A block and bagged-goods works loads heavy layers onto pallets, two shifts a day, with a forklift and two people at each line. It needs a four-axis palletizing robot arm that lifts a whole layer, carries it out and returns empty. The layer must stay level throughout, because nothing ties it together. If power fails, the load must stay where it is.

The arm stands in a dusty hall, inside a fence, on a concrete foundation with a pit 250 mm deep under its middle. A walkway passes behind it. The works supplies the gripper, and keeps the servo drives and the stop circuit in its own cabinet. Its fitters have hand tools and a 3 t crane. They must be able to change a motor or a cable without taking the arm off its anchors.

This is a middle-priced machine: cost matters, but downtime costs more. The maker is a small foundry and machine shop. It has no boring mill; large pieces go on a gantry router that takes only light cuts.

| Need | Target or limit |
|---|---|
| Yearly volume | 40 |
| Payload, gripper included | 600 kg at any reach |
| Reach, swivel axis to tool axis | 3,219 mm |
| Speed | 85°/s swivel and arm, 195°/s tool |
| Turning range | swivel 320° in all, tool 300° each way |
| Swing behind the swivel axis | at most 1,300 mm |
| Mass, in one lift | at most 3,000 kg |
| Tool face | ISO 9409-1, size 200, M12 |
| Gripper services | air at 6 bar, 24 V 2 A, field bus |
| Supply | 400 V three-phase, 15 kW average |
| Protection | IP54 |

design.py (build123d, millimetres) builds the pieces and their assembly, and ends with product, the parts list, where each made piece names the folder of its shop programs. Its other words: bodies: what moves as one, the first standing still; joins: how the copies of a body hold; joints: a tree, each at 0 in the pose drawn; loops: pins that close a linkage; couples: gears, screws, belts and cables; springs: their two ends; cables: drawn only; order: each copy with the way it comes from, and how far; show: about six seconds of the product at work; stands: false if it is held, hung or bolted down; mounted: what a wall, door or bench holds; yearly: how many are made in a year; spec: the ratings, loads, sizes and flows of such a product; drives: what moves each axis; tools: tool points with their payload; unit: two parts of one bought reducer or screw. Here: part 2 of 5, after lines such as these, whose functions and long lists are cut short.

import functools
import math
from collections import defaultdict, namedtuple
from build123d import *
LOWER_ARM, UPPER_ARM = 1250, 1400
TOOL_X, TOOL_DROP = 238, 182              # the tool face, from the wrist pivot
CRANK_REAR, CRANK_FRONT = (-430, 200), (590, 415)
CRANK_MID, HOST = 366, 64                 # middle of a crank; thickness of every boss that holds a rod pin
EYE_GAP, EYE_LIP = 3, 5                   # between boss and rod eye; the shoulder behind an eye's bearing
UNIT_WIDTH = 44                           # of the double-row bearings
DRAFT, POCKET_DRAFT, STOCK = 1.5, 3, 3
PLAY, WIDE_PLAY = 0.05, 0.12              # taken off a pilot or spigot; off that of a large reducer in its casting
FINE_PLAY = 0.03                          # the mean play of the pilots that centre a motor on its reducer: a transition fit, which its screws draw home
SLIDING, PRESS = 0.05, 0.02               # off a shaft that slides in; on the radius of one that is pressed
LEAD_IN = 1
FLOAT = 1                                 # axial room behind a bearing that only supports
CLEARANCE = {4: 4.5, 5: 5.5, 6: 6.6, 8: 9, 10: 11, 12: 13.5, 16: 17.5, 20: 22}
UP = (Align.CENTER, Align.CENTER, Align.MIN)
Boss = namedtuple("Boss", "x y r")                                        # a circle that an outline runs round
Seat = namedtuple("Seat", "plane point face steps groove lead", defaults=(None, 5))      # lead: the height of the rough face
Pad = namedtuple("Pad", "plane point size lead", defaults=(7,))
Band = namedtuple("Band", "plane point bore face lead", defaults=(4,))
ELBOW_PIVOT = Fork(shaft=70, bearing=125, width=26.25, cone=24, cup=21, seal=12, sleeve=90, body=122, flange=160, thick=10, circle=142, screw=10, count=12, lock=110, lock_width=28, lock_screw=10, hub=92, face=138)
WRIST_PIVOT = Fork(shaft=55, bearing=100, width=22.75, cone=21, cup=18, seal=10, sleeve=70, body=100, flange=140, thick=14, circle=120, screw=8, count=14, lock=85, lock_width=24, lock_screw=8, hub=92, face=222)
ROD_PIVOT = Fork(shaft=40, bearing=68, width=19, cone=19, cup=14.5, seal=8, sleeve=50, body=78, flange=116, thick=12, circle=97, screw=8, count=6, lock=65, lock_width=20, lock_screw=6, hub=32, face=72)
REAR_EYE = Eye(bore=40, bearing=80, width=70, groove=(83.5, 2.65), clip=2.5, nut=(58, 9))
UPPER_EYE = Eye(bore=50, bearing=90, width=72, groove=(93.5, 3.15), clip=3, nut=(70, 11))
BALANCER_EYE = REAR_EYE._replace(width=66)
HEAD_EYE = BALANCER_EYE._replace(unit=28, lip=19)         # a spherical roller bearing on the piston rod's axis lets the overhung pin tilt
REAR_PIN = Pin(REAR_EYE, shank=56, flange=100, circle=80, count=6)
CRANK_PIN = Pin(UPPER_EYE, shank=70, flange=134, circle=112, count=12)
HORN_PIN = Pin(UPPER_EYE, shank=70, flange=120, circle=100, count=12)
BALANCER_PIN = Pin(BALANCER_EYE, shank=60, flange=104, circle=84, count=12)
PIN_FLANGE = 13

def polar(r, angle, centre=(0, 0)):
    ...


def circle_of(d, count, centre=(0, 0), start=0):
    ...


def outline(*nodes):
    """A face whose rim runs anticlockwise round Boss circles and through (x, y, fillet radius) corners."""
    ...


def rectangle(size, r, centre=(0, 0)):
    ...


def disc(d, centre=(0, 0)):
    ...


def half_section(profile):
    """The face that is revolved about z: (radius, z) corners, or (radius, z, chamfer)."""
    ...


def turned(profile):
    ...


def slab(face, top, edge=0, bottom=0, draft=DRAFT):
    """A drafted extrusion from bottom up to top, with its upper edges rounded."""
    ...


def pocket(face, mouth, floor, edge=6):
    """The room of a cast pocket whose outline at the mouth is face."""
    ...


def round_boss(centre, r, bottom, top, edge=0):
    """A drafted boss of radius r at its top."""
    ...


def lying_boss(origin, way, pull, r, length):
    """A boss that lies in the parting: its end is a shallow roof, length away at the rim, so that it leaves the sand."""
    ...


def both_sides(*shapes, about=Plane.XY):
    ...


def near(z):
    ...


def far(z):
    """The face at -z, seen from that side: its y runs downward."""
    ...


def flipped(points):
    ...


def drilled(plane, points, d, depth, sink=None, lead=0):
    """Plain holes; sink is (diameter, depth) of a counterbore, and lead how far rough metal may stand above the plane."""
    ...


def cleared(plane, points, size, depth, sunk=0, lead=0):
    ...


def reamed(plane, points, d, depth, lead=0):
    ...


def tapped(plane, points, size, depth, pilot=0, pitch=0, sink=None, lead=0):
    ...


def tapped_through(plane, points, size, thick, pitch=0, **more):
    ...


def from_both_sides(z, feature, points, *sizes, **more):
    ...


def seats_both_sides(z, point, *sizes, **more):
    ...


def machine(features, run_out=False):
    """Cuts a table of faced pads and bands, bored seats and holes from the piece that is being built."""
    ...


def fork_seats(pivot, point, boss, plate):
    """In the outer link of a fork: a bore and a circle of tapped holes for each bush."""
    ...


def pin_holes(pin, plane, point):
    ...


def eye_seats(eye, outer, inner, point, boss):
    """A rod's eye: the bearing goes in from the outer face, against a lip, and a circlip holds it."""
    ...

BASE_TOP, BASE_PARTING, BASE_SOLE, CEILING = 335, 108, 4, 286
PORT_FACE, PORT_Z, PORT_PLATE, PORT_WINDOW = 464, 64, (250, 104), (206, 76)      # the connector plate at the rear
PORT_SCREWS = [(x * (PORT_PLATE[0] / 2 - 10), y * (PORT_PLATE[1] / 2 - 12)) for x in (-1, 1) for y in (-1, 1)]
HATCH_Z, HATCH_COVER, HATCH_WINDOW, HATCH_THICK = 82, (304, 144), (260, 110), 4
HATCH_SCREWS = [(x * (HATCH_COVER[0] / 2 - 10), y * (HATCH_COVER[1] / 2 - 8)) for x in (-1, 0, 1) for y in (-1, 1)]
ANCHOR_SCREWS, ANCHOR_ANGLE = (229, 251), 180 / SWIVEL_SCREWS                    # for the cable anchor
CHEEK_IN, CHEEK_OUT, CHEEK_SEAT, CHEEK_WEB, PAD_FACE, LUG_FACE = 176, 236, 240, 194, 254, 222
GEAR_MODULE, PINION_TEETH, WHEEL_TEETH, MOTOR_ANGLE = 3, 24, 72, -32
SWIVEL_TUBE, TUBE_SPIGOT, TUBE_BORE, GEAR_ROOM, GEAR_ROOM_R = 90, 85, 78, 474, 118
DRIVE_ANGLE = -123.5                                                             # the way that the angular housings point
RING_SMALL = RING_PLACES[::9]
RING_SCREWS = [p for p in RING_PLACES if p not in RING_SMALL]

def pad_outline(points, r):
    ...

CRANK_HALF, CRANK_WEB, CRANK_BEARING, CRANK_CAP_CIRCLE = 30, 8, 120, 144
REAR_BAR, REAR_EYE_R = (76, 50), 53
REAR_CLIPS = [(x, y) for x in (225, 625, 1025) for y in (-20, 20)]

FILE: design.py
REAR_ROD_FEATURES = [
    *[seat for x in (0, LOWER_ARM) for seat in eye_seats(REAR_EYE, near(REAR_EYE.width / 2), far(REAR_EYE.width / 2), (x, 0), REAR_EYE_R)],
    tapped(near(REAR_BAR[1] / 2), REAR_CLIPS, 6, 14, pilot=REAR_BAR[1] + 1),
    tapped(Plane((0, -REAR_BAR[0] / 2, 0), x_dir=(1, 0, 0), z_dir=(0, -1, 0)), [(x, z) for x in (175, 1075) for z in (-12, 12)], 6, 12, lead=1)]
UPPER_BAR, UPPER_EYES_R, UPPER_BAR_Z = (82, 46), (66, 57), -12
UPPER_RIB = (10, 340)
TIE_SCREWS, TIE_FACE, TIE_PAD = [296, 426, 556], 42, 320
TIE_PLANES = [Plane((TIE_SCREWS[1], way * TIE_FACE, 0), x_dir=(1, 0, 0), z_dir=(0, way, 0)) for way in (1, -1)]
UPPER_CLIPS = [(x, y) for x in (460, 1037) for y in (-21, 21)]
UPPER_ROD_FEATURES = [
    *eye_seats(UPPER_EYE, far(UPPER_EYE.width / 2 + UPPER_BAR_Z), near(UPPER_EYE.width / 2 - UPPER_BAR_Z), (0, 0), UPPER_EYES_R[0]),
    *eye_seats(UPPER_EYE, near(UPPER_EYE.width / 2 - UPPER_BAR_Z), far(UPPER_EYE.width / 2 + UPPER_BAR_Z), (UPPER_ARM, 0), UPPER_EYES_R[1]),
    tapped(near(UPPER_BAR[1] / 2), UPPER_CLIPS, 6, 16, pilot=UPPER_BAR[1] + 1),
    *[Pad(plane, (0, 0), (TIE_PAD + 10, UPPER_BAR[1]), lead=4) for plane in TIE_PLANES],
    cleared(TIE_PLANES[0], [(x - TIE_SCREWS[1], 0) for x in TIE_SCREWS], 12, 2 * TIE_FACE + 1)]


def rod_bar(length, deep):
    return outline((0, -deep / 2, 10), (length, -deep / 2, 10), (length, deep / 2, 10), (0, deep / 2, 10))


@functools.cache
def rear_rod_form():
    with BuildPart() as form:
        add(both_sides(slab(rod_bar(LOWER_ARM, REAR_BAR[0]), REAR_BAR[1] / 2, 4)))
        add(both_sides(*(round_boss((x, 0), REAR_EYE_R, 0, REAR_EYE.width / 2 + STOCK) for x in (0, LOWER_ARM))))
    return form.part


def make_rear_rod():
    with BuildPart() as rod:
        add(rear_rod_form())
        machine(REAR_ROD_FEATURES)
    return rod.part


@functools.cache
def upper_rod_form():
    outer, inner = UPPER_EYE.width / 2 - UPPER_BAR_Z + STOCK, UPPER_EYE.width / 2 + UPPER_BAR_Z + STOCK
    with BuildPart() as form:
        add(both_sides(slab(rod_bar(UPPER_ARM, UPPER_BAR[0]), UPPER_BAR[1] / 2, 5)))
        add(both_sides(slab(rectangle((TIE_PAD, 2 * (TIE_FACE + STOCK)), 4, (TIE_SCREWS[1], 0)), UPPER_BAR[1] / 2 - 6)))
        for x, r in zip((0, UPPER_ARM), UPPER_EYES_R):
            add([round_boss((x, 0), r, 0, outer), round_boss((x, 0), r + (outer - inner) * math.tan(math.radians(DRAFT)), 0, inner).mirror(Plane.XY)])
        add(slab(pad_outline([(50, 0), (UPPER_RIB[1] - 10, 0)], UPPER_RIB[0] / 2 + 1), outer - 8, 3, 10))
    return form.part


def make_upper_rod():
    with BuildPart() as rod:
        add(upper_rod_form())
        machine(UPPER_ROD_FEATURES)
    return rod.part


# ---------------------------------------------------------------- wrist frame, drawn about its pivot
WRIST_HALF, WRIST_WEB, WRIST_IN, WRIST_FLOOR, WRIST_SEAT = 200, 166, 150, -58, -85
HORN_IN, HORN_R = CRANK_MID - HOST // 2 - 2 * EYE_GAP - UPPER_EYE.width - HOST, 63
FLANGE_PILOT, FLANGE_CIRCLE, FLANGE_SCREWS = 200, 240, 12
WRIST_SIDE = [Boss(0, 0, 79), (390, -83, 130), Boss(*CRANK_FRONT, 67), (270, 172, 900)]
WRIST_POCKETS = [[(72, -66, 12), (330, -66, 60), (368, -36, 12), (294, 192, 12), (180, 126, 500), (52, 74, 12), (84, 10, 70)],
                 [(378, -48, 20), (430, 20, 100), (590, 326, 20), (484, 348, 30), (408, 272, 500), (304, 198, 12)]]
WRIST_WINDOWS = [[(176, 54, 14), (304, 54, 18), (270, 150, 18), (176, 94, 16)], [(398, 22, 22), (522, 276, 22), (474, 308, 26), (346, 196, 24)]]
WRIST_ROOM = [(-130, -130, 20), (104, -130, 10), (104, WRIST_FLOOR, 10), (374, WRIST_FLOOR, 100), (592, 340, 12), (720, 340, 20), (720, 530, 20), (-130, 530, 20)]
# Each horn stands outboard of its side plate, so a cone carries it down into rim and web; the plate ends below the pin's flange
HORN_FOOT_R, HORN_ROOM = 124, [(647, 330, 10), (700, 330, 20), (700, 510, 20), (420, 510, 20), (420, 458, 10), (505, 458, 10)]
WRIST_FRONT = Plane((390, -83, 0), x_dir=(*polar(1, 61), 0), z_dir=(*polar(1, -29), 0))      # the sloping front wall: its x runs up to the horns
WRIST_FRONT_WINDOWS = [(30, 318, 66), (384, 680, 120)]    # from, to, corner radius
# Two tapped pads on each edge of that wall lean with its draft; each runs out into a window, so that it leaves the sand
FRONT_PADS, FRONT_PLANES = [(186, 156), (467, 178)], {way: Plane(WRIST_FRONT.location * Rot(-way, 0, 0)).offset(3) for way in (1, -1)}
WRIST_CLIPS = [(344, 230), (564, 286), (512, 182)]
WRIST_WEB_HOLES = [(84, 62), (126, 62), (104, 28)]
ZERO_BOSS, ZERO_SEAT = 396, -34
WRIST_LEDGE, WRIST_DOWEL = [(150, -12), (312, -12)], (FLANGE_CIRCLE / 2, 0)      # a rounded rib along each side pocket; the diamond pin of the reducer's case
RING_AT, RING_HOLES = (416, 116), [(352, 116), (468, 140)]


def wrist_level(height, way=-1):
    return Plane((TOOL_X, height, 0), x_dir=(1, 0, 0), z_dir=(0, way, 0))


WRIST_FEATURES = [
    *fork_seats(WRIST_PIVOT, (0, 0), 74, WRIST_PIVOT.face - WRIST_IN + 2),
    *seats_both_sides(HORN_IN + HOST, CRANK_FRONT, 140, [(HORN_PIN.shank, HOST + 6)]),
    Seat(far(-HORN_IN), flipped([CRANK_FRONT])[0], 123, [], lead=5), Seat(near(-HORN_IN), CRANK_FRONT, 123, [], lead=5),
    Seat(wrist_level(WRIST_SEAT), (0, 0), 276, [(FLANGE_PILOT, 32)], lead=7),
    pin_holes(HORN_PIN, far(-HORN_IN), flipped([CRANK_FRONT])[0]), pin_holes(HORN_PIN, near(-HORN_IN), CRANK_FRONT),
    tapped(wrist_level(WRIST_SEAT), circle_of(FLANGE_CIRCLE, FLANGE_SCREWS, start=15), 10, 34), reamed(wrist_level(WRIST_SEAT), [WRIST_DOWEL], 8, 12),
    *from_both_sides(WRIST_HALF, tapped, WRIST_CLIPS[:1], 6, 14, pilot=WRIST_HALF - WRIST_IN + 1), *from_both_sides(WRIST_HALF, tapped, WRIST_CLIPS[1:], 6, 14),
    *from_both_sides(WRIST_WEB, tapped, WRIST_WEB_HOLES, 6, 20),
    *[tapped(plane, [(x, way * z) for x, z in FRONT_PADS], 6, 10) for way, plane in FRONT_PLANES.items()], tapped(wrist_level(WRIST_SEAT + 7), [(0, WRIST_IN), (0, -WRIST_IN)], 6, 12, lead=2),
    drilled(wrist_level(WRIST_SEAT), [(-110, 110), (-110, -110)], 8, 34),      # drain holes
    tapped(far(WRIST_WEB), flipped(RING_HOLES), 6, 20),
    tapped(wrist_level(ZERO_SEAT, 1), [(ZERO_BOSS - TOOL_X, 0)], 8, 20, lead=1)]


@functools.cache
def wrist_form():
    with BuildPart() as horn_foot:
        add(slab(outline(*WRIST_SIDE), HORN_IN + HOST, draft=1))
        with Locations((*CRANK_FRONT, WRIST_WEB - 2)):
            Cone(HORN_FOOT_R, HORN_R - 3, HORN_IN + HOST - WRIST_WEB, align=UP, mode=Mode.INTERSECT)
    with BuildPart() as half:
        add(slab(outline(*WRIST_SIDE), WRIST_HALF, 6, draft=1))
        add([pocket(outline(*corners), WRIST_HALF + 1, WRIST_WEB, 8) for corners in WRIST_POCKETS], mode=Mode.SUBTRACT)
        add(horn_foot.part)
        add([round_boss((0, 0), 71, WRIST_IN, WRIST_PIVOT.face + STOCK), round_boss(CRANK_FRONT, HORN_R, WRIST_IN, HORN_IN + HOST + STOCK)])
        add([round_boss(at, 11, WRIST_IN + 4, WRIST_HALF) for at in WRIST_CLIPS])
        add(slab(pad_outline(WRIST_LEDGE, 22), WRIST_WEB + 12, 11, WRIST_WEB - 2))
        for x, z in FRONT_PADS:
            extrude(FRONT_PLANES[1] * outline(Boss(x, z, 11), Boss(x, 124, 12.5)), -6)
    with BuildPart() as form:
        add(both_sides(half.part))
        add(lying_boss((TOOL_X, WRIST_FLOOR - 4, 0), (0, -1, 0), (0, 0, 1), 133, WRIST_FLOOR - 4 - WRIST_SEAT + 2))
        add(lying_boss((ZERO_BOSS, ZERO_SEAT, 0), (0, -1, 0), (0, 0, 1), 25, 47))
    return form.part


@functools.cache
def wrist_cores():
    with BuildPart() as core:
        add(both_sides(slab(outline(*WRIST_ROOM), WRIST_IN, 8, draft=1)))
        for low, high, r in WRIST_FRONT_WINDOWS:
            extrude(WRIST_FRONT.offset(-46) * rectangle((high - low, 2 * WRIST_IN - 18), r, ((low + high) / 2, 0)), 86)
        add(both_sides(*(slab(outline(*corners), WRIST_WEB + 16, 0, WRIST_IN - 10) for corners in WRIST_WINDOWS)))
        add(both_sides(slab(outline(*HORN_ROOM), HORN_IN + 2, draft=1), round_boss(CRANK_FRONT, 61, WRIST_IN - 10, HORN_IN - STOCK)))
        add(both_sides(round_boss(CRANK_FRONT, 60, HORN_IN - STOCK, HORN_IN + 4)), mode=Mode.SUBTRACT)
        with Locations(Plane((ZERO_BOSS, ZERO_SEAT, 0), x_dir=(1, 0, 0), z_dir=(0, -1, 0))):
            Cylinder(25, 56, align=UP, mode=Mode.SUBTRACT)
    return [core.part]


def make_wrist_frame():
    with BuildPart() as frame:
        add(wrist_form())
        add(wrist_cores(), mode=Mode.SUBTRACT)
        machine(WRIST_FEATURES)
    return frame.part


# ---------------------------------------------------------------- flanged bushes, shafts and pins of the passive joints
SHIM = 0.5                                # under each bush's flange; chosen at assembly, in steps of 0.1, for the bearings' preload
GROUND_LEAD = 0.4
CRANK_SEAT = CRANK_MID - HOST // 2 + EYE_LIP              # inner face of a crank's bearing, from the middle of the robot
END_PLATE, SHORT = 6, 0.5                                 # a shaft ends SHORT inside the ring that its end plate clamps
ELBOW_SHAFT_HALF = CRANK_SEAT + UNIT_WIDTH - SHORT
ELBOW_END_SCREWS, PIN_END_SCREWS = circle_of(40, 3, start=90), circle_of(28, 4, start=10)
CRANK_SEAL, CRANK_CAP_R, CRANK_CAP_THICK = (80, 100, 10), 80, 8
CRANK_CAP_SCREWS = circle_of(CRANK_CAP_CIRCLE, 6, start=30)
BALANCER_MID, BALANCER_SHANK = 271, 40
BALANCER_IN = BALANCER_MID - BALANCER_EYE.width // 2


def bush_points(pivot):
    return circle_of(pivot.circle, pivot.count, start=180 / pivot.count)


def bush_sunk(pivot):
    return 0 if pivot is ELBOW_PIVOT else pivot.screw + 0.5


def bush_profile(pivot):
    """The flange bears on a shim ring, which lies on z = 0; the sleeve runs inside the lip seal and preloads the bearing's cone."""
    neck, end = pivot.hub + 4 - pivot.face, pivot.hub - pivot.seal - 1 - pivot.face
    body, floor = (pivot.body - PLAY) / 2, pivot.thick - pivot.lock_width
    return [(pivot.shaft / 2, end, 0.5), (pivot.sleeve / 2, end, LEAD_IN), (pivot.sleeve / 2, neck), (body, neck, LEAD_IN), (body, SHIM), (pivot.flange / 2, SHIM),
            (pivot.flange / 2, pivot.thick, 1), (pivot.lock / 2, pivot.thick, 0.5), (pivot.lock / 2, floor), (pivot.shaft / 2, floor, 0.5)]


def bush_features(pivot):
    return [cleared(near(pivot.thick), bush_points(pivot), pivot.screw, pivot.thick + 1, bush_sunk(pivot))]


def turned_and_drilled(profile, features=()):
    with BuildPart() as piece:
        revolve(half_section(profile), Axis.Z)
        machine(features)
    return piece.part


def make_elbow_bush():
    return turned_and_drilled(bush_profile(ELBOW_PIVOT), bush_features(ELBOW_PIVOT))


def make_wrist_bush():
    return turned_and_drilled(bush_profile(WRIST_PIVOT), bush_features(WRIST_PIVOT))


def make_rod_bush():
    return turned_and_drilled(bush_profile(ROD_PIVOT), bush_features(ROD_PIVOT))


def shaft_profile(pivot):
    half, r = ELBOW_SHAFT_HALF if pivot is ELBOW_PIVOT else pivot.face + pivot.thick, (pivot.shaft - SLIDING) / 2
    return [(0, -half), (r, -half, GROUND_LEAD), (r, half, GROUND_LEAD), (0, half)]


ELBOW_SHAFT_FEATURES = [tapped(plane, ELBOW_END_SCREWS, 8, 18) for plane in (near(ELBOW_SHAFT_HALF), far(ELBOW_SHAFT_HALF))]


def make_elbow_shaft():
    return turned_and_drilled(shaft_profile(ELBOW_PIVOT), ELBOW_SHAFT_FEATURES)


def make_wrist_shaft():
    return turned(shaft_profile(WRIST_PIVOT))


def make_rod_shaft():
    return turned(shaft_profile(ROD_PIVOT))


# The foot of a crank's spacer stands on the elbow bush, and bridges the screws of the locking assembly
SPACER_FOOT, SPACER_BORE, SPACER_FOOT_R = 20, ELBOW_PIVOT.shaft / 2 + 0.1, 62
SPACER_FOOT_PROFILE = [(ELBOW_PIVOT.lock / 2 + 1, 0), (SPACER_FOOT_R, 0, 0.5), (SPACER_FOOT_R, SPACER_FOOT, 3), (SPACER_BORE, SPACER_FOOT, 0.5), (SPACER_BORE, ELBOW_PIVOT.lock_screw + 1, 0.5), (ELBOW_PIVOT.lock / 2 + 1, ELBOW_PIVOT.lock_screw + 1)]
SPACER_LENGTH = CRANK_SEAT - ELBOW_PIVOT.face - ELBOW_PIVOT.thick - SPACER_FOOT
SPACER_PROFILE = [(ELBOW_PIVOT.shaft / 2 + 0.25, 0, 0.5), (CRANK_SEAL[0] / 2, 0, LEAD_IN), (CRANK_SEAL[0] / 2, SPACER_LENGTH, LEAD_IN), (ELBOW_PIVOT.shaft / 2 + 0.25, SPACER_LENGTH, 0.5)]
CRANK_SPIGOT = (CRANK_BEARING - PLAY) / 2
SEAL_HOLDER_PROFILE = [(48, -EYE_LIP + 1), (53, -EYE_LIP + 1), (53, -EYE_LIP), (CRANK_SPIGOT, -EYE_LIP, LEAD_IN), (CRANK_SPIGOT, 0), (CRANK_CAP_R, 0), (CRANK_CAP_R, CRANK_CAP_THICK, 1),
                       (CRANK_SEAL[1] / 2, CRANK_CAP_THICK, 0.5), (CRANK_SEAL[1] / 2, CRANK_CAP_THICK - CRANK_SEAL[2]), (48, CRANK_CAP_THICK - CRANK_SEAL[2])]
CRANK_CAP_DEEP = HOST - EYE_LIP - UNIT_WIDTH
CRANK_CAP_PROFILE = [(0, 1), (53, 1), (53, -CRANK_CAP_DEEP, 0.5), (CRANK_SPIGOT, -CRANK_CAP_DEEP, LEAD_IN), (CRANK_SPIGOT, 0), (CRANK_CAP_R, 0), (CRANK_CAP_R, CRANK_CAP_THICK, 1), (0, CRANK_CAP_THICK)]
CRANK_CAP_SEAT = 4
CRANK_CAP_FEATURES = [cleared(near(CRANK_CAP_THICK), CRANK_CAP_SCREWS, 6, CRANK_CAP_THICK + 1, CRANK_CAP_THICK - CRANK_CAP_SEAT)]
ELBOW_PLATE_D, PIN_PLATE_D = 84, 66


def make_crank_spacer():
    return turned(SPACER_PROFILE)


def make_spacer_foot():
    return turned(SPACER_FOOT_PROFILE)


def make_seal_holder():
    return turned_and_drilled(SEAL_HOLDER_PROFILE, CRANK_CAP_FEATURES)


def make_crank_cap():
    return turned_and_drilled(CRANK_CAP_PROFILE, CRANK_CAP_FEATURES)


def plate(face, thick, features=()):
    with BuildPart() as piece:
        extrude(face, thick)
        machine(features)
    return piece.part


def holed(face, *rows):
    """A blank with the round holes that are cut with its outline: each row is (diameter, points)."""
    return face.make_holes([disc(d, point).outer_wire() for d, points in rows for point in points])


def shim_blank(pivot):
    """The bush centres it, and the bush's screws pass through it."""
    return holed(disc(pivot.flange), (pivot.body + 0.4, [(0, 0)]), (CLEARANCE[pivot.screw], bush_points(pivot)))


def make_elbow_shim_ring():
    return plate(shim_blank(ELBOW_PIVOT), SHIM)


def make_wrist_shim_ring():
    return plate(shim_blank(WRIST_PIVOT), SHIM)


def make_rod_shim_ring():
    return plate(shim_blank(ROD_PIVOT), SHIM)


def elbow_plate_blank():
    return holed(disc(ELBOW_PLATE_D), (CLEARANCE[8], ELBOW_END_SCREWS))


def pin_plate_blank():
    return holed(disc(PIN_PLATE_D), (CLEARANCE[6], PIN_END_SCREWS))


def make_elbow_end_plate():
    return plate(elbow_plate_blank(), END_PLATE)


def make_pin_end_plate():
    return plate(pin_plate_blank(), END_PLATE)


PIN_SHOULDER = HOST + EYE_GAP + EYE_LIP
PIN_SEAT, NUT_PITCH, RELIEF = PIN_FLANGE - 8.5, 1.5, 3


def pin_thread(pin):
    """From the relief to the tip."""
    return -PIN_SHOULDER - UNIT_WIDTH - 1, -PIN_SHOULDER - UNIT_WIDTH - pin.eye.nut[1] - 2


def pin_profile(pin):
    """The flange bears on z = 0; the bearing is clamped between a shoulder and a slotted nut."""
    r, shank, (start, tip) = pin.eye.bore / 2, (pin.shank - PLAY) / 2, pin_thread(pin)
    return [(0, tip), (r, tip, 1), (r, start), (r - 1.25, start), (r - 1.25, start + RELIEF), (r, start + RELIEF), (r, -PIN_SHOULDER), (r + 5, -PIN_SHOULDER), (r + 5, 1 - HOST),
            (shank, 1 - HOST, LEAD_IN), (shank, 0), (pin.flange / 2, 0), (pin.flange / 2, PIN_FLANGE, 1), (0, PIN_FLANGE)]


def pin_features(pin):
    return [cleared(near(PIN_FLANGE), circle_of(pin.circle, pin.count), 8, PIN_FLANGE + 1, PIN_FLANGE - PIN_SEAT)]


def make_rear_pin():
    return turned_and_drilled(pin_profile(REAR_PIN), pin_features(REAR_PIN))


def make_crank_pin():
    return turned_and_drilled(pin_profile(CRANK_PIN), pin_features(CRANK_PIN))


def make_horn_pin():
    return turned_and_drilled(pin_profile(HORN_PIN), pin_features(HORN_PIN))

def balancer_pin_profile(face, eye):
    """It stands out from a face that far from the middle of the robot."""
    seat, r, shank = BALANCER_IN + eye.lip - face, eye.bore / 2, (BALANCER_PIN.shank - PLAY) / 2
    return [(0, -BALANCER_SHANK), (shank, -BALANCER_SHANK, LEAD_IN), (shank, 0), (BALANCER_PIN.flange / 2, 0), (BALANCER_PIN.flange / 2, PIN_FLANGE, 1), (31, PIN_FLANGE), (31, seat - EYE_LIP - 1, 0.5),
            (r + 5, seat - EYE_LIP - 1), (r + 5, seat), (r, seat), (r, seat + eye.unit - SHORT, LEAD_IN), (0, seat + eye.unit - SHORT)]


def balancer_pin_features(face, eye):
    return [*pin_features(BALANCER_PIN), tapped(near(BALANCER_IN + eye.lip - face + eye.unit - SHORT), PIN_END_SCREWS, 6, 18)]


def make_foot_pin():
    return turned_and_drilled(balancer_pin_profile(LUG_FACE, BALANCER_EYE), balancer_pin_features(LUG_FACE, BALANCER_EYE))


def make_head_pin():
    return turned_and_drilled(balancer_pin_profile(ELBOW_PIVOT.face, HEAD_EYE), balancer_pin_features(ELBOW_PIVOT.face, HEAD_EYE))


# ---------------------------------------------------------------- axis 1: gears and cable tube, at their heights above the feet
Key = namedtuple("Key", "shaft width height sunk length")                 # DIN 6885 A
PINION_KEY, INPUT_KEY, HUB_KEY, BRAKE_KEY = Key(32, 10, 8, 5, 40), Key(28, 8, 7, 4, 40), Key(40, 12, 8, 5, 28), Key(28, 8, 7, 4, 25)
TEETH_FROM, TEETH_TO, BACKLASH = 440, 470, 0.15
SWIVEL_INPUT_D, SWIVEL_INPUT_TOP, SWIVEL_SEAL = 160, 444, (SWIVEL_TUBE, 110, 12)
WHEEL_SCREWS, WHEEL_SEAT, SEAL_FLOOR = circle_of(138, 6), 461, 452
WHEEL_TIP, PINION_TIP = GEAR_MODULE * (WHEEL_TEETH + 2) / 2, GEAR_MODULE * (PINION_TEETH + 2) / 2
WHEEL_PROFILE = [(50, SWIVEL_INPUT_TOP), (SWIVEL_INPUT_D / 2, SWIVEL_INPUT_TOP), (SWIVEL_INPUT_D / 2, TEETH_FROM, 0.5), (WHEEL_TIP, TEETH_FROM), (WHEEL_TIP, TEETH_TO),
                 (SWIVEL_SEAL[1] / 2, TEETH_TO, LEAD_IN), (SWIVEL_SEAL[1] / 2, SEAL_FLOOR), (50, SEAL_FLOOR)]
WHEEL_FEATURES = [cleared(near(TEETH_TO), WHEEL_SCREWS, 8, TEETH_TO - SWIVEL_INPUT_TOP + 1, TEETH_TO - WHEEL_SEAT)]
PINION_TOP, PINION_HUB_R, SET_SCREW_Z = 492, 29, 481
PINION_PROFILE = [(PINION_KEY.shaft / 2, TEETH_FROM, 0.5), (PINION_TIP, TEETH_FROM), (PINION_TIP, TEETH_TO), (PINION_HUB_R, TEETH_TO), (PINION_HUB_R, PINION_TOP, 1), (PINION_KEY.shaft / 2, PINION_TOP, LEAD_IN)]
SET_SCREW_PLANE = Plane((0, PINION_HUB_R, SET_SCREW_Z), x_dir=(1, 0, 0), z_dir=(0, 1, 0))
PINION_FEATURES = [tapped(SET_SCREW_PLANE, [(0, 0)], 8, 16, pilot=19, lead=1)]
TUBE_FROM, TUBE_TO, TUBE_TRACK = 288, GEAR_ROOM + 12, (446, 466)          # the lip seal runs on the track, which is hardened and ground; a cone of 20 degrees leads it on
SWIVEL_TUBE_PROFILE = [(TUBE_BORE / 2, TUBE_FROM, 1), (SWIVEL_TUBE / 2 - 0.5, TUBE_FROM, 1), (SWIVEL_TUBE / 2 - 0.5, TUBE_TRACK[0]), (SWIVEL_TUBE / 2, TUBE_TRACK[0]), (SWIVEL_TUBE / 2, TUBE_TRACK[1]),
                       ((TUBE_SPIGOT - PLAY) / 2, TUBE_TRACK[1] + 7), ((TUBE_SPIGOT - PLAY) / 2, TUBE_TO, 0.5), (TUBE_BORE / 2, TUBE_TO, 0.5)]


def tooth_gaps(teeth):
    """What the hob takes from the rim of a 20 degree involute gear, with a tooth on +x."""
    pitch, pressure = GEAR_MODULE * teeth / 2, math.radians(20)
    base, root, top = pitch * math.cos(pressure), pitch - 1.25 * GEAR_MODULE, pitch + 1.1 * GEAR_MODULE
    involute = lambda r: math.tan(math.acos(base / r)) - math.acos(base / r)
    half = lambda r: math.degrees(math.pi / (2 * teeth) - BACKLASH / (2 * pitch) + involute(pitch) - involute(r))
    start = max(base, root + 0.3 * GEAR_MODULE)
    radii, edges = (start, (start + pitch) / 2, top), []
    for k in range(teeth):
        middle, gap = 360 * k / teeth, 180 / teeth - half(start)
        rising, falling = ([polar(r, middle + side * half(r)) for r in radii] for side in (-1, 1))
        floor = [falling[0], polar(root, middle + 180 / teeth - 0.7 * gap), polar(root, middle + 180 / teeth + 0.7 * gap), polar(start, middle + 180 / teeth + gap)]
        edges += [Edge.make_three_point_arc(*rising), Edge.make_line(rising[2], falling[2]), Edge.make_three_point_arc(*falling[::-1]), *(Edge.make_line(a, b) for a, b in zip(floor, floor[1:]))]
    return Solid.extrude(near(TEETH_FROM) * Face(Wire.make_circle(top + 1), [Wire(edges)]), (0, 0, TEETH_TO - TEETH_FROM))


def key_top(key):
    return key.shaft / 2 - key.sunk + key.height


def keyway(key, low, high):
    """In a hub, toward +x."""
    return Solid.make_box(key_top(key) + 0.3, key.width, high - low, Plane((0, -key.width / 2, low)))


def key_place(key, middle):
    """The floor of a shaft's keyseat, which looks toward +x."""
    return Plane((key.shaft / 2 - key.sunk, 0, middle), x_dir=(0, 0, 1), z_dir=(1, 0, 0)).location


def make_key(key):
    with BuildPart() as piece:
        with BuildSketch():
            SlotOverall(key.length, key.width)
        extrude(amount=key.height)
    return piece.part


def make_centre_gear():
    with BuildPart() as gear:
        revolve(half_section(WHEEL_PROFILE), Axis.Z)
        add(tooth_gaps(WHEEL_TEETH), mode=Mode.SUBTRACT)
        machine(WHEEL_FEATURES)
    return gear.part


def make_pinion():
    with BuildPart() as gear:
        revolve(half_section(PINION_PROFILE), Axis.Z)
        add([tooth_gaps(PINION_TEETH), keyway(PINION_KEY, TEETH_FROM, PINION_TOP)], mode=Mode.SUBTRACT)
        machine(PINION_FEATURES)
    return gear.part


def make_swivel_tube():
    return turned(SWIVEL_TUBE_PROFILE)


# ---------------------------------------------------------------- connector plate, hatch cover and cable anchor of the base
PORT_THICK, SOCKET_THREAD, POWER_THREAD = 10, (20, 1.5), (32, 1.5)
POWER_PORTS, WRIST_PORT = [(x, -17) for x in (-36, 18, 72)], (-84, -17)
*FEEDBACK_PORTS, AIR_PORT, TOOL_PORT = ((x, 23) for x in range(-85, 86, 34))
PORT_FEATURES = [cleared(near(PORT_THICK), PORT_SCREWS, 6, PORT_THICK + 1),
                 *(tapped_through(near(PORT_THICK), points, size, PORT_THICK, pitch) for points, (size, pitch) in ((POWER_PORTS, POWER_THREAD), ([WRIST_PORT, *FEEDBACK_PORTS, TOOL_PORT, AIR_PORT], SOCKET_THREAD)))]
ANCHOR_R, ANCHOR_TIP, ANCHOR_WIDTH, ANCHOR_THICK, ANCHOR_BEND = 76, -200, 28, 8, 16
ANCHOR_WIDE, ANCHOR_FLARE = 70, (10, 70)                  # its width inside the base, and the heights between which it widens
ANCHOR_END, ANCHOR_TIES, ANCHOR_EYE, ANCHOR_CLAMP = ANCHOR_SCREWS[-1] + 12, (-150, 200), 12, 70
ANCHOR_FEATURES = [tapped_through(Plane.YZ.offset(ANCHOR_R + ANCHOR_THICK), [(0, ANCHOR_CLAMP)], 8, ANCHOR_THICK)]      # for the clamp of the cables


def port_blank():
    return rectangle(PORT_PLATE, 8)


def make_connector_plate():
    return plate(port_blank(), PORT_THICK, PORT_FEATURES)


def hatch_blank():
    return holed(rectangle(HATCH_COVER, 8), (CLEARANCE[6], HATCH_SCREWS))


def make_hatch_cover():
    return plate(hatch_blank(), HATCH_THICK)


def anchor_plan(start, end):
    """Along x from its tip at start, as wide as it is at each height."""
    low, high = (start + z - ANCHOR_TIP for z in ANCHOR_FLARE)
    side = [(start, ANCHOR_WIDTH / 2), (low, ANCHOR_WIDTH / 2), (high, ANCHOR_WIDE / 2), (end, ANCHOR_WIDE / 2)]
    return outline(*((x, y, 0) for x, y in [*flipped(side), *side[::-1]]))


def make_cable_anchor():
    """A bent strip that holds the fixed end of the cable loop, and whose tip hangs below the feet."""
    inner, under = ANCHOR_R + ANCHOR_THICK, CEILING - ANCHOR_THICK
    section = outline((ANCHOR_R, ANCHOR_TIP, 0), (inner, ANCHOR_TIP, 0), (inner, under, ANCHOR_BEND), (ANCHOR_END, under, 0), (ANCHOR_END, CEILING, 0), (ANCHOR_R, CEILING, ANCHOR_BEND + ANCHOR_THICK))
    with BuildPart() as anchor:
        extrude(Plane.XZ * section, ANCHOR_WIDE / 2, both=True)
        extrude(Plane((0, 0, 0), x_dir=(0, 0, 1), z_dir=(1, 0, 0)) * anchor_plan(ANCHOR_TIP, CEILING), ANCHOR_END, mode=Mode.INTERSECT)
        machine([cleared(near(CEILING), [(r, 0) for r in ANCHOR_SCREWS], 8, ANCHOR_THICK + 1), drilled(Plane.YZ.offset(inner), [(0, z) for z in ANCHOR_TIES], ANCHOR_EYE, ANCHOR_THICK + 1), *ANCHOR_FEATURES])
    return anchor.part


# ---------------------------------------------------------------- drives of axes 2 and 3: z runs outward from the middle of the robot, x along the angular housing
# The cover is clamped with the reducer. The motor is a cartridge with its own bearings, seal and pinion, and comes off the cover by four tie screws.
RING_D, CASE_FACE, CASE_SPIGOT, CASE_END = 392, 288, 300, 298
COVER_RIM, COVER_DISC, COVER_DISC_D, COVER_END, DRUM_D = 325, 350, 340, 412, 260
CLAMP_THICK, CLAMP_BORE = 8, 342
GREASE_ROOM, MOTOR_FACE, MOTOR_ROOM, MOTOR_NOSE, MOTOR_SPIGOT = 304, 318, 330, 302, 130
COVER_PARTING, MOTOR_PARTING = GREASE_ROOM - STOCK, MOTOR_FACE - STOCK
STATOR_D, STATOR_FROM, STATOR_STACK, WINDING, ROTOR_D, ROTOR_BORE = 230, 337, 64, 3, 178, 150      # the end windings stand 4 clear of all metal
MOTOR_SEAL, MOTOR_BEARING = (32, 52, 7), (35, 62, 14)     # 6007
INNER_BEARING, OUTER_BEARING, SHIELD_FACE = 316, 378, 424
WAVE_WASHER, WAVE_ROOM = (54, 61, 0.5, 2.4), 2            # bore, diameter, strip, height; it preloads the inner bearing, which floats
COVER_RING, COVER_GROOVE = (315, 3.55), (4.8, 2.8)        # O-ring, and its groove in the reducer's flange
MOTOR_RING, MOTOR_RING_AT = (122, 3.55), 311              # O-ring on the motor's spigot, in a like groove
PLUGS, GREASE_HOLES = ([polar(r, angle - DRIVE_ANGLE) for angle in (94, 28, -80)] for r in (146, 141))
TIE_CIRCLE = 245
MOTOR_TIES, SHIELD_SCREWS, BRAKE_SCREWS = circle_of(TIE_CIRCLE, 4, start=45), circle_of(TIE_CIRCLE, 8, start=22.5), circle_of(112, 3, start=60)
HOUSING_SCREWS = [(x, y) for x in (-60, 60) for y in (-60, 60)]
LEAD_HOLE, LEAD_BORE, MOTOR_EARTH = (90, -34), 18, (94, 28)
COVER_FEATURES = [
    Seat(far(-CASE_FACE), (0, 0), RING_D + 8, [(CASE_SPIGOT, CASE_END - CASE_FACE + 1)]),
    Seat(far(-GREASE_ROOM - 1), (0, 0), MOTOR_SPIGOT + 12, [(MOTOR_SPIGOT, MOTOR_FACE - GREASE_ROOM + STOCK + 1)], lead=2),
    Seat(near(MOTOR_FACE), (0, 0), DRUM_D + 2, [(MOTOR_SPIGOT, 3)], lead=COVER_DISC - MOTOR_FACE + 1),
    Band(near(COVER_RIM), (0, 0), CLAMP_BORE - 1, RING_D + 8),
    tapped_through(near(MOTOR_FACE), MOTOR_TIES, 8, MOTOR_FACE - GREASE_ROOM, lead=STOCK),
    drilled(near(COVER_DISC), GREASE_HOLES, 6, COVER_DISC - GREASE_ROOM + 1),
    tapped(near(COVER_DISC), PLUGS, 20, 18, pitch=1.5, sink=(26, 1), lead=1),
    cleared(near(COVER_RIM), RING_SCREWS, 12, COVER_RIM - CASE_FACE + 1),
    tapped(near(COVER_RIM), RING_SMALL, 6, 16)]
NOSE_SPIGOT, STATOR_STEP, MOTOR_FLOOR_R, MOTOR_NECK = (MOTOR_SPIGOT - FINE_PLAY) / 2, STATOR_D / 2 - 3, 108, 44
MOTOR_HOUSING_PROFILE = [
    (MOTOR_SEAL[1] / 2, MOTOR_NOSE, 0.5), (NOSE_SPIGOT, MOTOR_NOSE, LEAD_IN), (NOSE_SPIGOT, MOTOR_RING_AT - COVER_GROOVE[0] / 2), (MOTOR_SPIGOT / 2 - COVER_GROOVE[1], MOTOR_RING_AT - COVER_GROOVE[0] / 2),
    (MOTOR_SPIGOT / 2 - COVER_GROOVE[1], MOTOR_RING_AT + COVER_GROOVE[0] / 2), (NOSE_SPIGOT, MOTOR_RING_AT + COVER_GROOVE[0] / 2), (NOSE_SPIGOT, MOTOR_FACE), (DRUM_D / 2, MOTOR_FACE, LEAD_IN), (DRUM_D / 2, COVER_END),
    (STATOR_D / 2, COVER_END, LEAD_IN), (STATOR_D / 2, STATOR_FROM), (STATOR_STEP, STATOR_FROM), (STATOR_STEP, MOTOR_ROOM + 1), (MOTOR_FLOOR_R, MOTOR_ROOM + 1), (MOTOR_FLOOR_R, MOTOR_ROOM),
    (MOTOR_BEARING[1] / 2, MOTOR_ROOM, 0.5), (MOTOR_BEARING[1] / 2, INNER_BEARING - WAVE_ROOM), (MOTOR_NECK / 2, INNER_BEARING - WAVE_ROOM), (MOTOR_NECK / 2, MOTOR_NOSE + MOTOR_SEAL[2]), (MOTOR_SEAL[1] / 2, MOTOR_NOSE + MOTOR_SEAL[2])]


def radial(r, angle, z):
    """A plane that touches a drum; its x runs along the axis."""
    return Plane((*polar(r, angle), z), x_dir=(0, 0, 1), z_dir=(*polar(1, angle), 0))


STATOR_LOCK, STATOR_GROOVE = radial(DRUM_D / 2, 180, STATOR_FROM + STATOR_STACK / 2), (8.2, 2)      # a set screw in the stack's groove clocks the stator
MOTOR_HOUSING_FEATURES = [
    *[cleared(plane, MOTOR_TIES, 8, (COVER_END - MOTOR_FACE) / 2 + 1) for plane in (near(COVER_END), far(-MOTOR_FACE))],
    tapped(near(COVER_END), SHIELD_SCREWS, 5, 16), tapped_through(STATOR_LOCK, [(0, 0)], 8, (DRUM_D - STATOR_D) / 2),
    *[drilled(radial(DRUM_D / 2, way * (DRIVE_ANGLE + 90), MOTOR_ROOM + 4), [(0, 0)], 3, DRUM_D / 2 - STATOR_STEP + 1) for way in (1, -1)]]      # a leak drain at the lowest point on either side
SHIELD_IN, SHIELD_SEAT = COVER_END - 4, SHIELD_FACE - 5.5
SHIELD_PROFILE = [(MOTOR_BEARING[1] / 2, OUTER_BEARING - 2, 0.5), (40, OUTER_BEARING - 2, 1), (40, SHIELD_IN), ((STATOR_D - FINE_PLAY) / 2, SHIELD_IN, LEAD_IN), ((STATOR_D - FINE_PLAY) / 2, COVER_END), (DRUM_D / 2, COVER_END),
                  (DRUM_D / 2, SHIELD_FACE, 0.5), (27, SHIELD_FACE), (27, OUTER_BEARING + MOTOR_BEARING[2]), (MOTOR_BEARING[1] / 2, OUTER_BEARING + MOTOR_BEARING[2])]
SHIELD_FEATURES = [cleared(near(SHIELD_FACE), SHIELD_SCREWS, 5, 13, SHIELD_FACE - SHIELD_SEAT), cleared(near(SHIELD_FACE), MOTOR_TIES, 8, 13),
                   tapped_through(near(SHIELD_FACE), [*BRAKE_SCREWS, MOTOR_EARTH], 6, SHIELD_FACE - SHIELD_IN),
                   tapped_through(near(SHIELD_FACE), HOUSING_SCREWS, 8, SHIELD_FACE - SHIELD_IN), drilled(near(SHIELD_FACE), [LEAD_HOLE], LEAD_BORE, 17)]
HUB_FROM, HUB_WEB, HUB_TO = STATOR_FROM - 3, 372, STATOR_FROM + STATOR_STACK
HUB_PROFILE = [(HUB_KEY.shaft / 2, HUB_FROM, LEAD_IN), (ROTOR_BORE / 2 + 4, HUB_FROM, 0.5), (ROTOR_BORE / 2 + 4, HUB_FROM + 3), ((ROTOR_BORE - PLAY) / 2, HUB_FROM + 3), ((ROTOR_BORE - PLAY) / 2, HUB_TO, LEAD_IN),
               (ROTOR_BORE / 2 - 10, HUB_TO, 1), (ROTOR_BORE / 2 - 10, HUB_WEB), (HUB_KEY.shaft / 2, HUB_WEB, 0.5)]
Brake = namedtuple("Brake", "d length bore screws size seat")
Encoder = namedtuple("Encoder", "d length bore screws")
SHOULDER_BRAKE, SHOULDER_ENCODER = Brake(130, 48, BRAKE_KEY.shaft, BRAKE_SCREWS, 6, 38), Encoder(58, 24, 14, circle_of(70, 2, start=90))
ROTOR_KEYS = [(INPUT_KEY, 270), (HUB_KEY, 356), (BRAKE_KEY, 448)]
ROTOR_ENDS, PINION_FLOOR, SEAL_TRACK = (244, 492), 10, (301.5, INNER_BEARING - 1)      # the track is hardened and ground, and smaller than the bearing that passes over it
BRAKE_HUB, SHAFT_CLIP = (SHIELD_FACE + 3, SHIELD_FACE + SHOULDER_BRAKE.length - 6), (26.6, 1.6, 1.5)      # the hub stands between a shoulder and a circlip DIN 471: groove, its width, ring
ROTOR_END_R, JOURNAL_R = (INPUT_KEY.shaft - SLIDING) / 2, MOTOR_BEARING[0] / 2
ROTOR_SHAFT_PROFILE = [
    (0, ROTOR_ENDS[0]), (ROTOR_END_R, ROTOR_ENDS[0], 0.5), (ROTOR_END_R, CASE_END - 2), (MOTOR_SEAL[0] / 2, SEAL_TRACK[0]), (MOTOR_SEAL[0] / 2, SEAL_TRACK[1]), (JOURNAL_R, SEAL_TRACK[1], 0.5),
    (JOURNAL_R, INNER_BEARING + MOTOR_BEARING[2]), (23, INNER_BEARING + MOTOR_BEARING[2]), (23, HUB_FROM), ((HUB_KEY.shaft - SLIDING) / 2, HUB_FROM), ((HUB_KEY.shaft - SLIDING) / 2, OUTER_BEARING, 0.5),
    (JOURNAL_R, OUTER_BEARING), (JOURNAL_R, OUTER_BEARING + 16), (JOURNAL_R - 0.5, OUTER_BEARING + 17), (JOURNAL_R - 0.5, BRAKE_HUB[0], 0.5), (ROTOR_END_R, BRAKE_HUB[0]),
    (ROTOR_END_R, BRAKE_HUB[1]), (SHAFT_CLIP[0] / 2, BRAKE_HUB[1]), (SHAFT_CLIP[0] / 2, BRAKE_HUB[1] + SHAFT_CLIP[1]), (ROTOR_END_R, BRAKE_HUB[1] + SHAFT_CLIP[1]), (ROTOR_END_R, 471, 0.5),
    (SHOULDER_ENCODER.bore / 2, 471), (SHOULDER_ENCODER.bore / 2, ROTOR_ENDS[1], 0.5), (0, ROTOR_ENDS[1])]
ROTOR_SHAFT_FEATURES = [tapped(far(-ROTOR_ENDS[0]), [(0, 0)], 8, 18), tapped(near(ROTOR_ENDS[1]), [(0, 0)], 5, 12)]      # the end screws of pinion and encoder ring
HOUSING_HALF, HOUSING_END, HOUSING_TOP, HOUSING_LID, HOUSING_ROOM_R, CHANNEL = 73, 188, 510, 4, 67, (174, 50)
BAY_FROM, BAY_FLOOR = 112, SHIELD_FACE + 10               # beyond the end shield the bay has a floor, on which the plugs of the leads stand
HOUSING_LID_SCREWS = [(x, side * y) for x, y in ((-64, 42), (90, 62), (150, 62)) for side in (-1, 1)]
LID_PLUG, SIDE_PLUG, PLUG_THREAD = (125, -9), Plane((110, HOUSING_HALF, 462), x_dir=(1, 0, 0), z_dir=(0, 1, 0)), (12, 1.5)
SEAT_PLATE, SEAT_THICK, SEAT_CORNER, SEAT_MID = 184, 25, 22, 450
SEAT_PLANE = Plane((HOUSING_END, 0, SEAT_MID), x_dir=(0, 1, 0), z_dir=(1, 0, 0))
SEAT_SCREWS, SEAT_SOCKETS = [(-61, -12), (61, -12), (61, 46), (-61, 46)], [(-30, 0), (42, 0)]      # power, then feedback: each screws in past the other, with its plug off
MOTOR_PLUG, WRIST_PLUG, ENCODER_PLUG, PLUG_LUG = (44, 30, 32), (26, 14, 14), (24, 14, 20), 5      # keyed plugs of the leads, each screwed down by a lug
PLUG_SEATS = [(146, SEAT_SOCKETS[0][0]), (146, SEAT_SOCKETS[1][0])]
PLUG_SCREWS = [(x - size[0] / 2 - PLUG_LUG, y) for (x, y), size in zip(PLUG_SEATS, (MOTOR_PLUG, ENCODER_PLUG))]
HOUSING_FEATURES = [cleared(near(HOUSING_TOP), HOUSING_SCREWS, 8, HOUSING_TOP - SHIELD_FACE + 1, 9), tapped(near(HOUSING_TOP), HOUSING_LID_SCREWS, 5, 14),
                    tapped_through(far(-SHIELD_FACE), flipped(PLUG_SCREWS), 4, BAY_FLOOR - SHIELD_FACE), tapped(SEAT_PLANE, SEAT_SCREWS, 8, 18),
                    *[drilled(SEAT_PLANE, [point], d, HOUSING_END - CHANNEL[0] + 10) for point, d in zip(SEAT_SOCKETS, (25, 18))],
                    tapped(SIDE_PLUG, [(0, 0)], PLUG_THREAD[0], 12, pilot=HOUSING_HALF - CHANNEL[1] + 1, pitch=PLUG_THREAD[1])]
HOUSING_LID_FEATURES = [tapped_through(near(HOUSING_LID), [LID_PLUG], PLUG_THREAD[0], HOUSING_LID, PLUG_THREAD[1])]
SEAT_FEATURES = [cleared(near(SEAT_THICK), SEAT_SCREWS, 8, SEAT_THICK + 1, 9),
                 *[tapped(near(SEAT_THICK), [point], size, 15, pilot=SEAT_THICK + 1, pitch=pitch) for point, (size, pitch) in zip(SEAT_SOCKETS, (POWER_THREAD, SOCKET_THREAD))]]


@functools.cache
def cover_form():
    with BuildPart() as form:
        add(slab(disc(RING_D), STOCK - CASE_FACE, 0, -COVER_PARTING).mirror(Plane.XY))
        add([slab(disc(RING_D), COVER_RIM + STOCK, 0, COVER_PARTING), round_boss((0, 0), COVER_DISC_D / 2 - 1, COVER_RIM, COVER_DISC, 4)])
        add(pocket(disc(DRUM_D + 2 - 2 * STOCK), COVER_DISC, MOTOR_FACE + STOCK, 3), mode=Mode.SUBTRACT)
        add(pocket(disc(CASE_SPIGOT - 2 * STOCK), STOCK - CASE_FACE, -GREASE_ROOM, 2).mirror(Plane.XY), mode=Mode.SUBTRACT)
    return form.part


def make_drive_cover():
    with BuildPart() as cover:
        add(cover_form())
        machine(COVER_FEATURES)
    return cover.part


def make_motor_housing():
    return turned_and_drilled(MOTOR_HOUSING_PROFILE, MOTOR_HOUSING_FEATURES)


def clamp_ring_blank():
    return holed(disc(RING_D), (CLAMP_BORE, [(0, 0)]), (CLEARANCE[12], RING_SCREWS), (CLEARANCE[6], RING_SMALL))


def make_clamp_ring():
    return plate(clamp_ring_blank(), CLAMP_THICK)


def make_end_shield():
    return turned_and_drilled(SHIELD_PROFILE, SHIELD_FEATURES)


def make_rotor_hub():
    with BuildPart() as hub:
        revolve(half_section(HUB_PROFILE), Axis.Z)
        add(keyway(HUB_KEY, HUB_FROM, HUB_WEB), mode=Mode.SUBTRACT)
    return hub.part


def make_rotor_shaft():
    with BuildPart() as shaft:
        revolve(half_section(ROTOR_SHAFT_PROFILE), Axis.Z)
        add([key_place(key, middle) * make_key(key) for key, middle in ROTOR_KEYS], mode=Mode.SUBTRACT)
        machine(ROTOR_SHAFT_FEATURES)
    return shaft.part


def housing_outline():
    return outline((-HOUSING_HALF, -HOUSING_HALF, 12), (HOUSING_END, -HOUSING_HALF, 0), (HOUSING_END, HOUSING_HALF, 0), (-HOUSING_HALF, HOUSING_HALF, 12))


def housing_room(end):
    """Round the brake, with a bay for the leads."""
    neck = HOUSING_ROOM_R * math.sqrt(2) - CHANNEL[1] + 8
    return outline(Boss(0, 0, HOUSING_ROOM_R), (neck, -CHANNEL[1], 20), (end, -CHANNEL[1], 12), (end, CHANNEL[1], 12), (neck, CHANNEL[1], 20))


def make_brake_housing():
    with BuildPart() as housing:
        extrude(near(SHIELD_FACE) * housing_outline(), HOUSING_TOP - SHIELD_FACE)
        extrude(near(BAY_FLOOR) * housing_room(CHANNEL[0]), HOUSING_TOP - BAY_FLOOR, mode=Mode.SUBTRACT)
        extrude(near(SHIELD_FACE) * housing_room(BAY_FROM), BAY_FLOOR - SHIELD_FACE, mode=Mode.SUBTRACT)
        machine(HOUSING_FEATURES)
    return housing.part


def housing_lid_blank():
    return holed(housing_outline(), (CLEARANCE[5], HOUSING_LID_SCREWS))


def make_housing_lid():
    return plate(housing_lid_blank(), HOUSING_LID, HOUSING_LID_FEATURES)


def seat_blank():
    half, cut = SEAT_PLATE / 2, SEAT_PLATE / 2 - SEAT_CORNER
    return outline(*((x, y, 4) for x, y in ((-cut, -half), (cut, -half), (half, -cut), (half, cut), (cut, half), (-cut, half), (-half, cut), (-half, -cut))))


def make_seat_plate():
    return plate(seat_blank(), SEAT_THICK, SEAT_FEATURES)


# ---------------------------------------------------------------- drive of axis 4, about the tool's axis; heights from the wrist pivot
WRIST_CASE_D, WRIST_CASE_END, WRIST_LID, WRIST_INPUT_TOP = 262, -151, -60, -56
TOOL_D, TOOL_BACK, TOOL_PILOT = 260, -163, 100
TOOL_CIRCLE, TOOL_RIM, TOOL_BORE, TOOL_PIN, TOOL_STEP = 200, 250, 125, 12, -174      # ISO 9409-1-200-6-M12: rim 250 h8, bore 125 H7, a pin of 12 H7, six M12 at 30, 90 and so on from it; five more lie between them
TOOL_SCREWS, TOOL_SEAT, TOOL_DOWEL = circle_of(156, 12), -171, polar(78, 195)
TOOL_ZERO = (TOOL_CIRCLE / 2, 0)          # the pin's hole runs through; a pin in it and in the reducer's case sets axis 4 to zero
TOOL_PROFILE = [(TOOL_BORE / 2, -TOOL_DROP, LEAD_IN), (TOOL_RIM / 2, -TOOL_DROP, LEAD_IN), (TOOL_RIM / 2, TOOL_STEP), (TOOL_D / 2, TOOL_STEP, 1), (TOOL_D / 2, TOOL_BACK, 2), (TOOL_PILOT / 2, TOOL_BACK, LEAD_IN),
                (TOOL_PILOT / 2, TOOL_STEP + 2), (TOOL_BORE / 2, TOOL_STEP + 2)]
TOOL_FEATURES = [tapped_through(far(TOOL_DROP), circle_of(TOOL_CIRCLE, 12)[1:], 12, TOOL_DROP + TOOL_BACK), reamed(far(TOOL_DROP), [TOOL_ZERO], TOOL_PIN, TOOL_DROP + TOOL_BACK + 2),
                 reamed(near(TOOL_BACK), [TOOL_DOWEL], 8, 12), cleared(far(TOOL_DROP), TOOL_SCREWS, 10, TOOL_DROP + TOOL_BACK + 1, TOOL_DROP + TOOL_SEAT)]
WRIST_STATOR, WRIST_WINDING, WRIST_STACK, WRIST_ROTOR = (150, 116, 25), 6, -46, (98, 114.8, 29)
WRIST_BEARING, WRIST_TUBE = (50, 65, 7), (40, 3)          # 61810
BARREL_D, BARREL_TOP, BARREL_FOOT, LID_SPIGOT = 166, -11, -52, 144
BARREL_SCREWS, LID_SCREWS, INPUT_SCREWS = circle_of(182, 6), circle_of(158, 6), circle_of(66, 4)
BARREL_PROFILE = [(LID_SPIGOT / 2, WRIST_LID, 0.5), (98, WRIST_LID, 0.5), (98, BARREL_FOOT, 0.5), (BARREL_D / 2, BARREL_FOOT), (BARREL_D / 2, BARREL_TOP), (WRIST_STATOR[0] / 2, BARREL_TOP, 0.5), (WRIST_STATOR[0] / 2, WRIST_STACK), (LID_SPIGOT / 2, WRIST_STACK)]
BARREL_LOCK, WRIST_GROOVE = radial(BARREL_D / 2, 90, WRIST_STACK + WRIST_STATOR[2] / 2), (6.2, 2)      # a set screw in the stack's groove clocks the stator
BARREL_FEATURES = [cleared(near(BARREL_FOOT), BARREL_SCREWS, 6, 9), tapped(near(BARREL_TOP), LID_SCREWS, 4, 14), tapped_through(BARREL_LOCK, [(0, 0)], 6, (BARREL_D - WRIST_STATOR[0]) / 2)]
WRIST_BRAKE, WRIST_ENCODER = Brake(110, 24, WRIST_BEARING[0], circle_of(98, 3), 4, 19), Encoder(80, 10, 48, circle_of(92, 2, start=90))
# The brake's hub is keyed, and stands between the bearing and a circlip DIN 471; the encoder's ring stands on a step, and a set screw holds its collar
WRIST_KEY, WRIST_KEY_AT, WRIST_HUB_TOP, WRIST_CLIP = Key(WRIST_BRAKE.bore, 5, 3, 1.9, 12), 10.5, WRIST_BRAKE.length - 6, (47, 2.15, 2)
ENCODER_STEP, WRIST_SHAFT_TOP, COLLAR_LOCK = WRIST_BRAKE.length + 2, 39.5, radial(WRIST_ENCODER.bore / 2 + 6, 0, WRIST_ENCODER.length + 3)
ENCODER_RING_FEATURES = [tapped(COLLAR_LOCK, [(0, 0)], 4, 7, lead=1)]
WRIST_JOURNAL, WRIST_LEAD_HOLE, WRIST_EARTH, LID_SEAT = BARREL_TOP, polar(62, 180), polar(64, 35), -4.5
HOOD_R, HOOD_BORE, HOOD_FROM, HOOD_TO, HOOD_SCREWS = 98, 170, -2, 28, circle_of(183, 4, start=45)
LID_RIM, LID_CEILING, LID_TOP = 32, 41, 46               # its rim is low, so that the upper arm passes when it points down
WRIST_PLUG_FRAMES = [Pos(*polar(68, angle)) * Rot(0, 0, angle + turn) for angle, turn in ((150, -90), (-150, 90))]      # motor, then encoder; each looks toward its socket
WRIST_PLUG_SCREWS = [tuple((frame * Pos(-size[0] / 2 - PLUG_LUG, 0)).position)[:2] for frame, size in zip(WRIST_PLUG_FRAMES, (WRIST_PLUG, ENCODER_PLUG))]
WRIST_SHIELD_PROFILE = [(WRIST_BEARING[1] / 2, WRIST_JOURNAL, 0.5), (LID_SPIGOT / 2, WRIST_JOURNAL), (LID_SPIGOT / 2, BARREL_TOP - 3), ((WRIST_STATOR[0] - PLAY) / 2, BARREL_TOP - 3, 0.5), ((WRIST_STATOR[0] - PLAY) / 2, BARREL_TOP),
                        (HOOD_R, BARREL_TOP, 0.5), (HOOD_R, HOOD_FROM), ((HOOD_BORE - PLAY) / 2, HOOD_FROM), ((HOOD_BORE - PLAY) / 2, 0, 0.5),
                        (30, 0), (30, WRIST_JOURNAL + WRIST_BEARING[2] + FLOAT), (WRIST_BEARING[1] / 2, WRIST_JOURNAL + WRIST_BEARING[2] + FLOAT)]
WRIST_SHIELD_FEATURES = [cleared(near(0), LID_SCREWS, 4, 1 - BARREL_TOP, -LID_SEAT), tapped_through(near(0), [*WRIST_BRAKE.screws, WRIST_EARTH, *WRIST_PLUG_SCREWS], 4, 3 - WRIST_JOURNAL),
                         drilled(near(0), [WRIST_LEAD_HOLE], 9, 12), tapped_through(near(HOOD_FROM), HOOD_SCREWS, 5, HOOD_FROM - BARREL_TOP)]
INPUT_PILOT, INPUT_BORE, INPUT_SEAT, ROTOR_SEAT, ROTOR_TOP = 52, 42, -22, -48, -16
WRIST_SHAFT_PROFILE = [(INPUT_BORE / 2, WRIST_INPUT_TOP - 3, 0.5), ((INPUT_PILOT - PLAY) / 2, WRIST_INPUT_TOP - 3, 0.5), ((INPUT_PILOT - PLAY) / 2, WRIST_INPUT_TOP), (52, WRIST_INPUT_TOP), (52, ROTOR_SEAT),
                       ((WRIST_ROTOR[0] - PLAY) / 2, ROTOR_SEAT), ((WRIST_ROTOR[0] - PLAY) / 2, ROTOR_TOP, LEAD_IN), (27, ROTOR_TOP), (27, WRIST_JOURNAL), (WRIST_BEARING[0] / 2, WRIST_JOURNAL),
                       (WRIST_BEARING[0] / 2, WRIST_HUB_TOP), (WRIST_CLIP[0] / 2, WRIST_HUB_TOP), (WRIST_CLIP[0] / 2, WRIST_HUB_TOP + WRIST_CLIP[1]), (WRIST_BEARING[0] / 2, WRIST_HUB_TOP + WRIST_CLIP[1]),
                       (WRIST_BEARING[0] / 2, ENCODER_STEP, 0.3), (WRIST_ENCODER.bore / 2, ENCODER_STEP), (WRIST_ENCODER.bore / 2, WRIST_SHAFT_TOP, 0.5), (INPUT_BORE / 2, WRIST_SHAFT_TOP, 0.5)]
WRIST_SHAFT_FEATURES = [cleared(near(ROTOR_TOP), INPUT_SCREWS, 5, ROTOR_TOP - WRIST_INPUT_TOP + 1, ROTOR_TOP - INPUT_SEAT)]
HOOD_PROFILE = [(HOOD_BORE / 2, HOOD_FROM, 0.5), (HOOD_R, HOOD_FROM, 0.5), (HOOD_R, HOOD_TO, 0.5), (HOOD_BORE / 2, HOOD_TO, 0.5)]
HOOD_PORTS = [radial(HOOD_R, angle, 13) for angle in (90, -90)]      # power, then feedback; 30 of room behind each
HOOD_FEATURES = [*(tapped_through(port, [(0, 0)], SOCKET_THREAD[0], HOOD_R - HOOD_BORE / 2 + 1, SOCKET_THREAD[1], sink=(28, 1.5), lead=1) for port in HOOD_PORTS), cleared(near(HOOD_TO), HOOD_SCREWS, 5, HOOD_TO - HOOD_FROM + 1)]
WRIST_TUBE_ENDS, TUBE_BOSS, TUBE_NOTCH = (-149, 53), 55, (5, 6)      # the notch keeps the housing of the rotary union from turning: width, depth
WRIST_LID_PROFILE = [(WRIST_TUBE[0] / 2 + 0.05, LID_CEILING, 0.5), (73, LID_CEILING), (80, LID_CEILING - 7), (80, HOOD_TO - 2), ((HOOD_BORE - PLAY) / 2, HOOD_TO - 2, 0.5), ((HOOD_BORE - PLAY) / 2, HOOD_TO), (HOOD_R, HOOD_TO),
                     (HOOD_R, LID_RIM, 2), (HOOD_BORE / 2, LID_RIM), (HOOD_BORE / 2, LID_TOP, 10), (27, LID_TOP), (27, TUBE_BOSS, 1),
                     (WRIST_TUBE[0] / 2 - WRIST_TUBE[1], TUBE_BOSS, 0.5), (WRIST_TUBE[0] / 2 - WRIST_TUBE[1], WRIST_TUBE_ENDS[1]), (WRIST_TUBE[0] / 2 + 0.05, WRIST_TUBE_ENDS[1])]
WRIST_LID_FEATURES = [cleared(near(LID_RIM), HOOD_SCREWS, 5, LID_RIM - HOOD_TO + 1)]

ZERO_THICK, RING_THICK = 12, 4
ZERO_FEATURES = [cleared(near(ZERO_THICK), [(0, 0)], 8, ZERO_THICK + 1, 8.5)]


def make_tool_flange():
    return turned_and_drilled(TOOL_PROFILE, TOOL_FEATURES)


def make_wrist_motor_barrel():
    return turned_and_drilled(BARREL_PROFILE, BARREL_FEATURES)
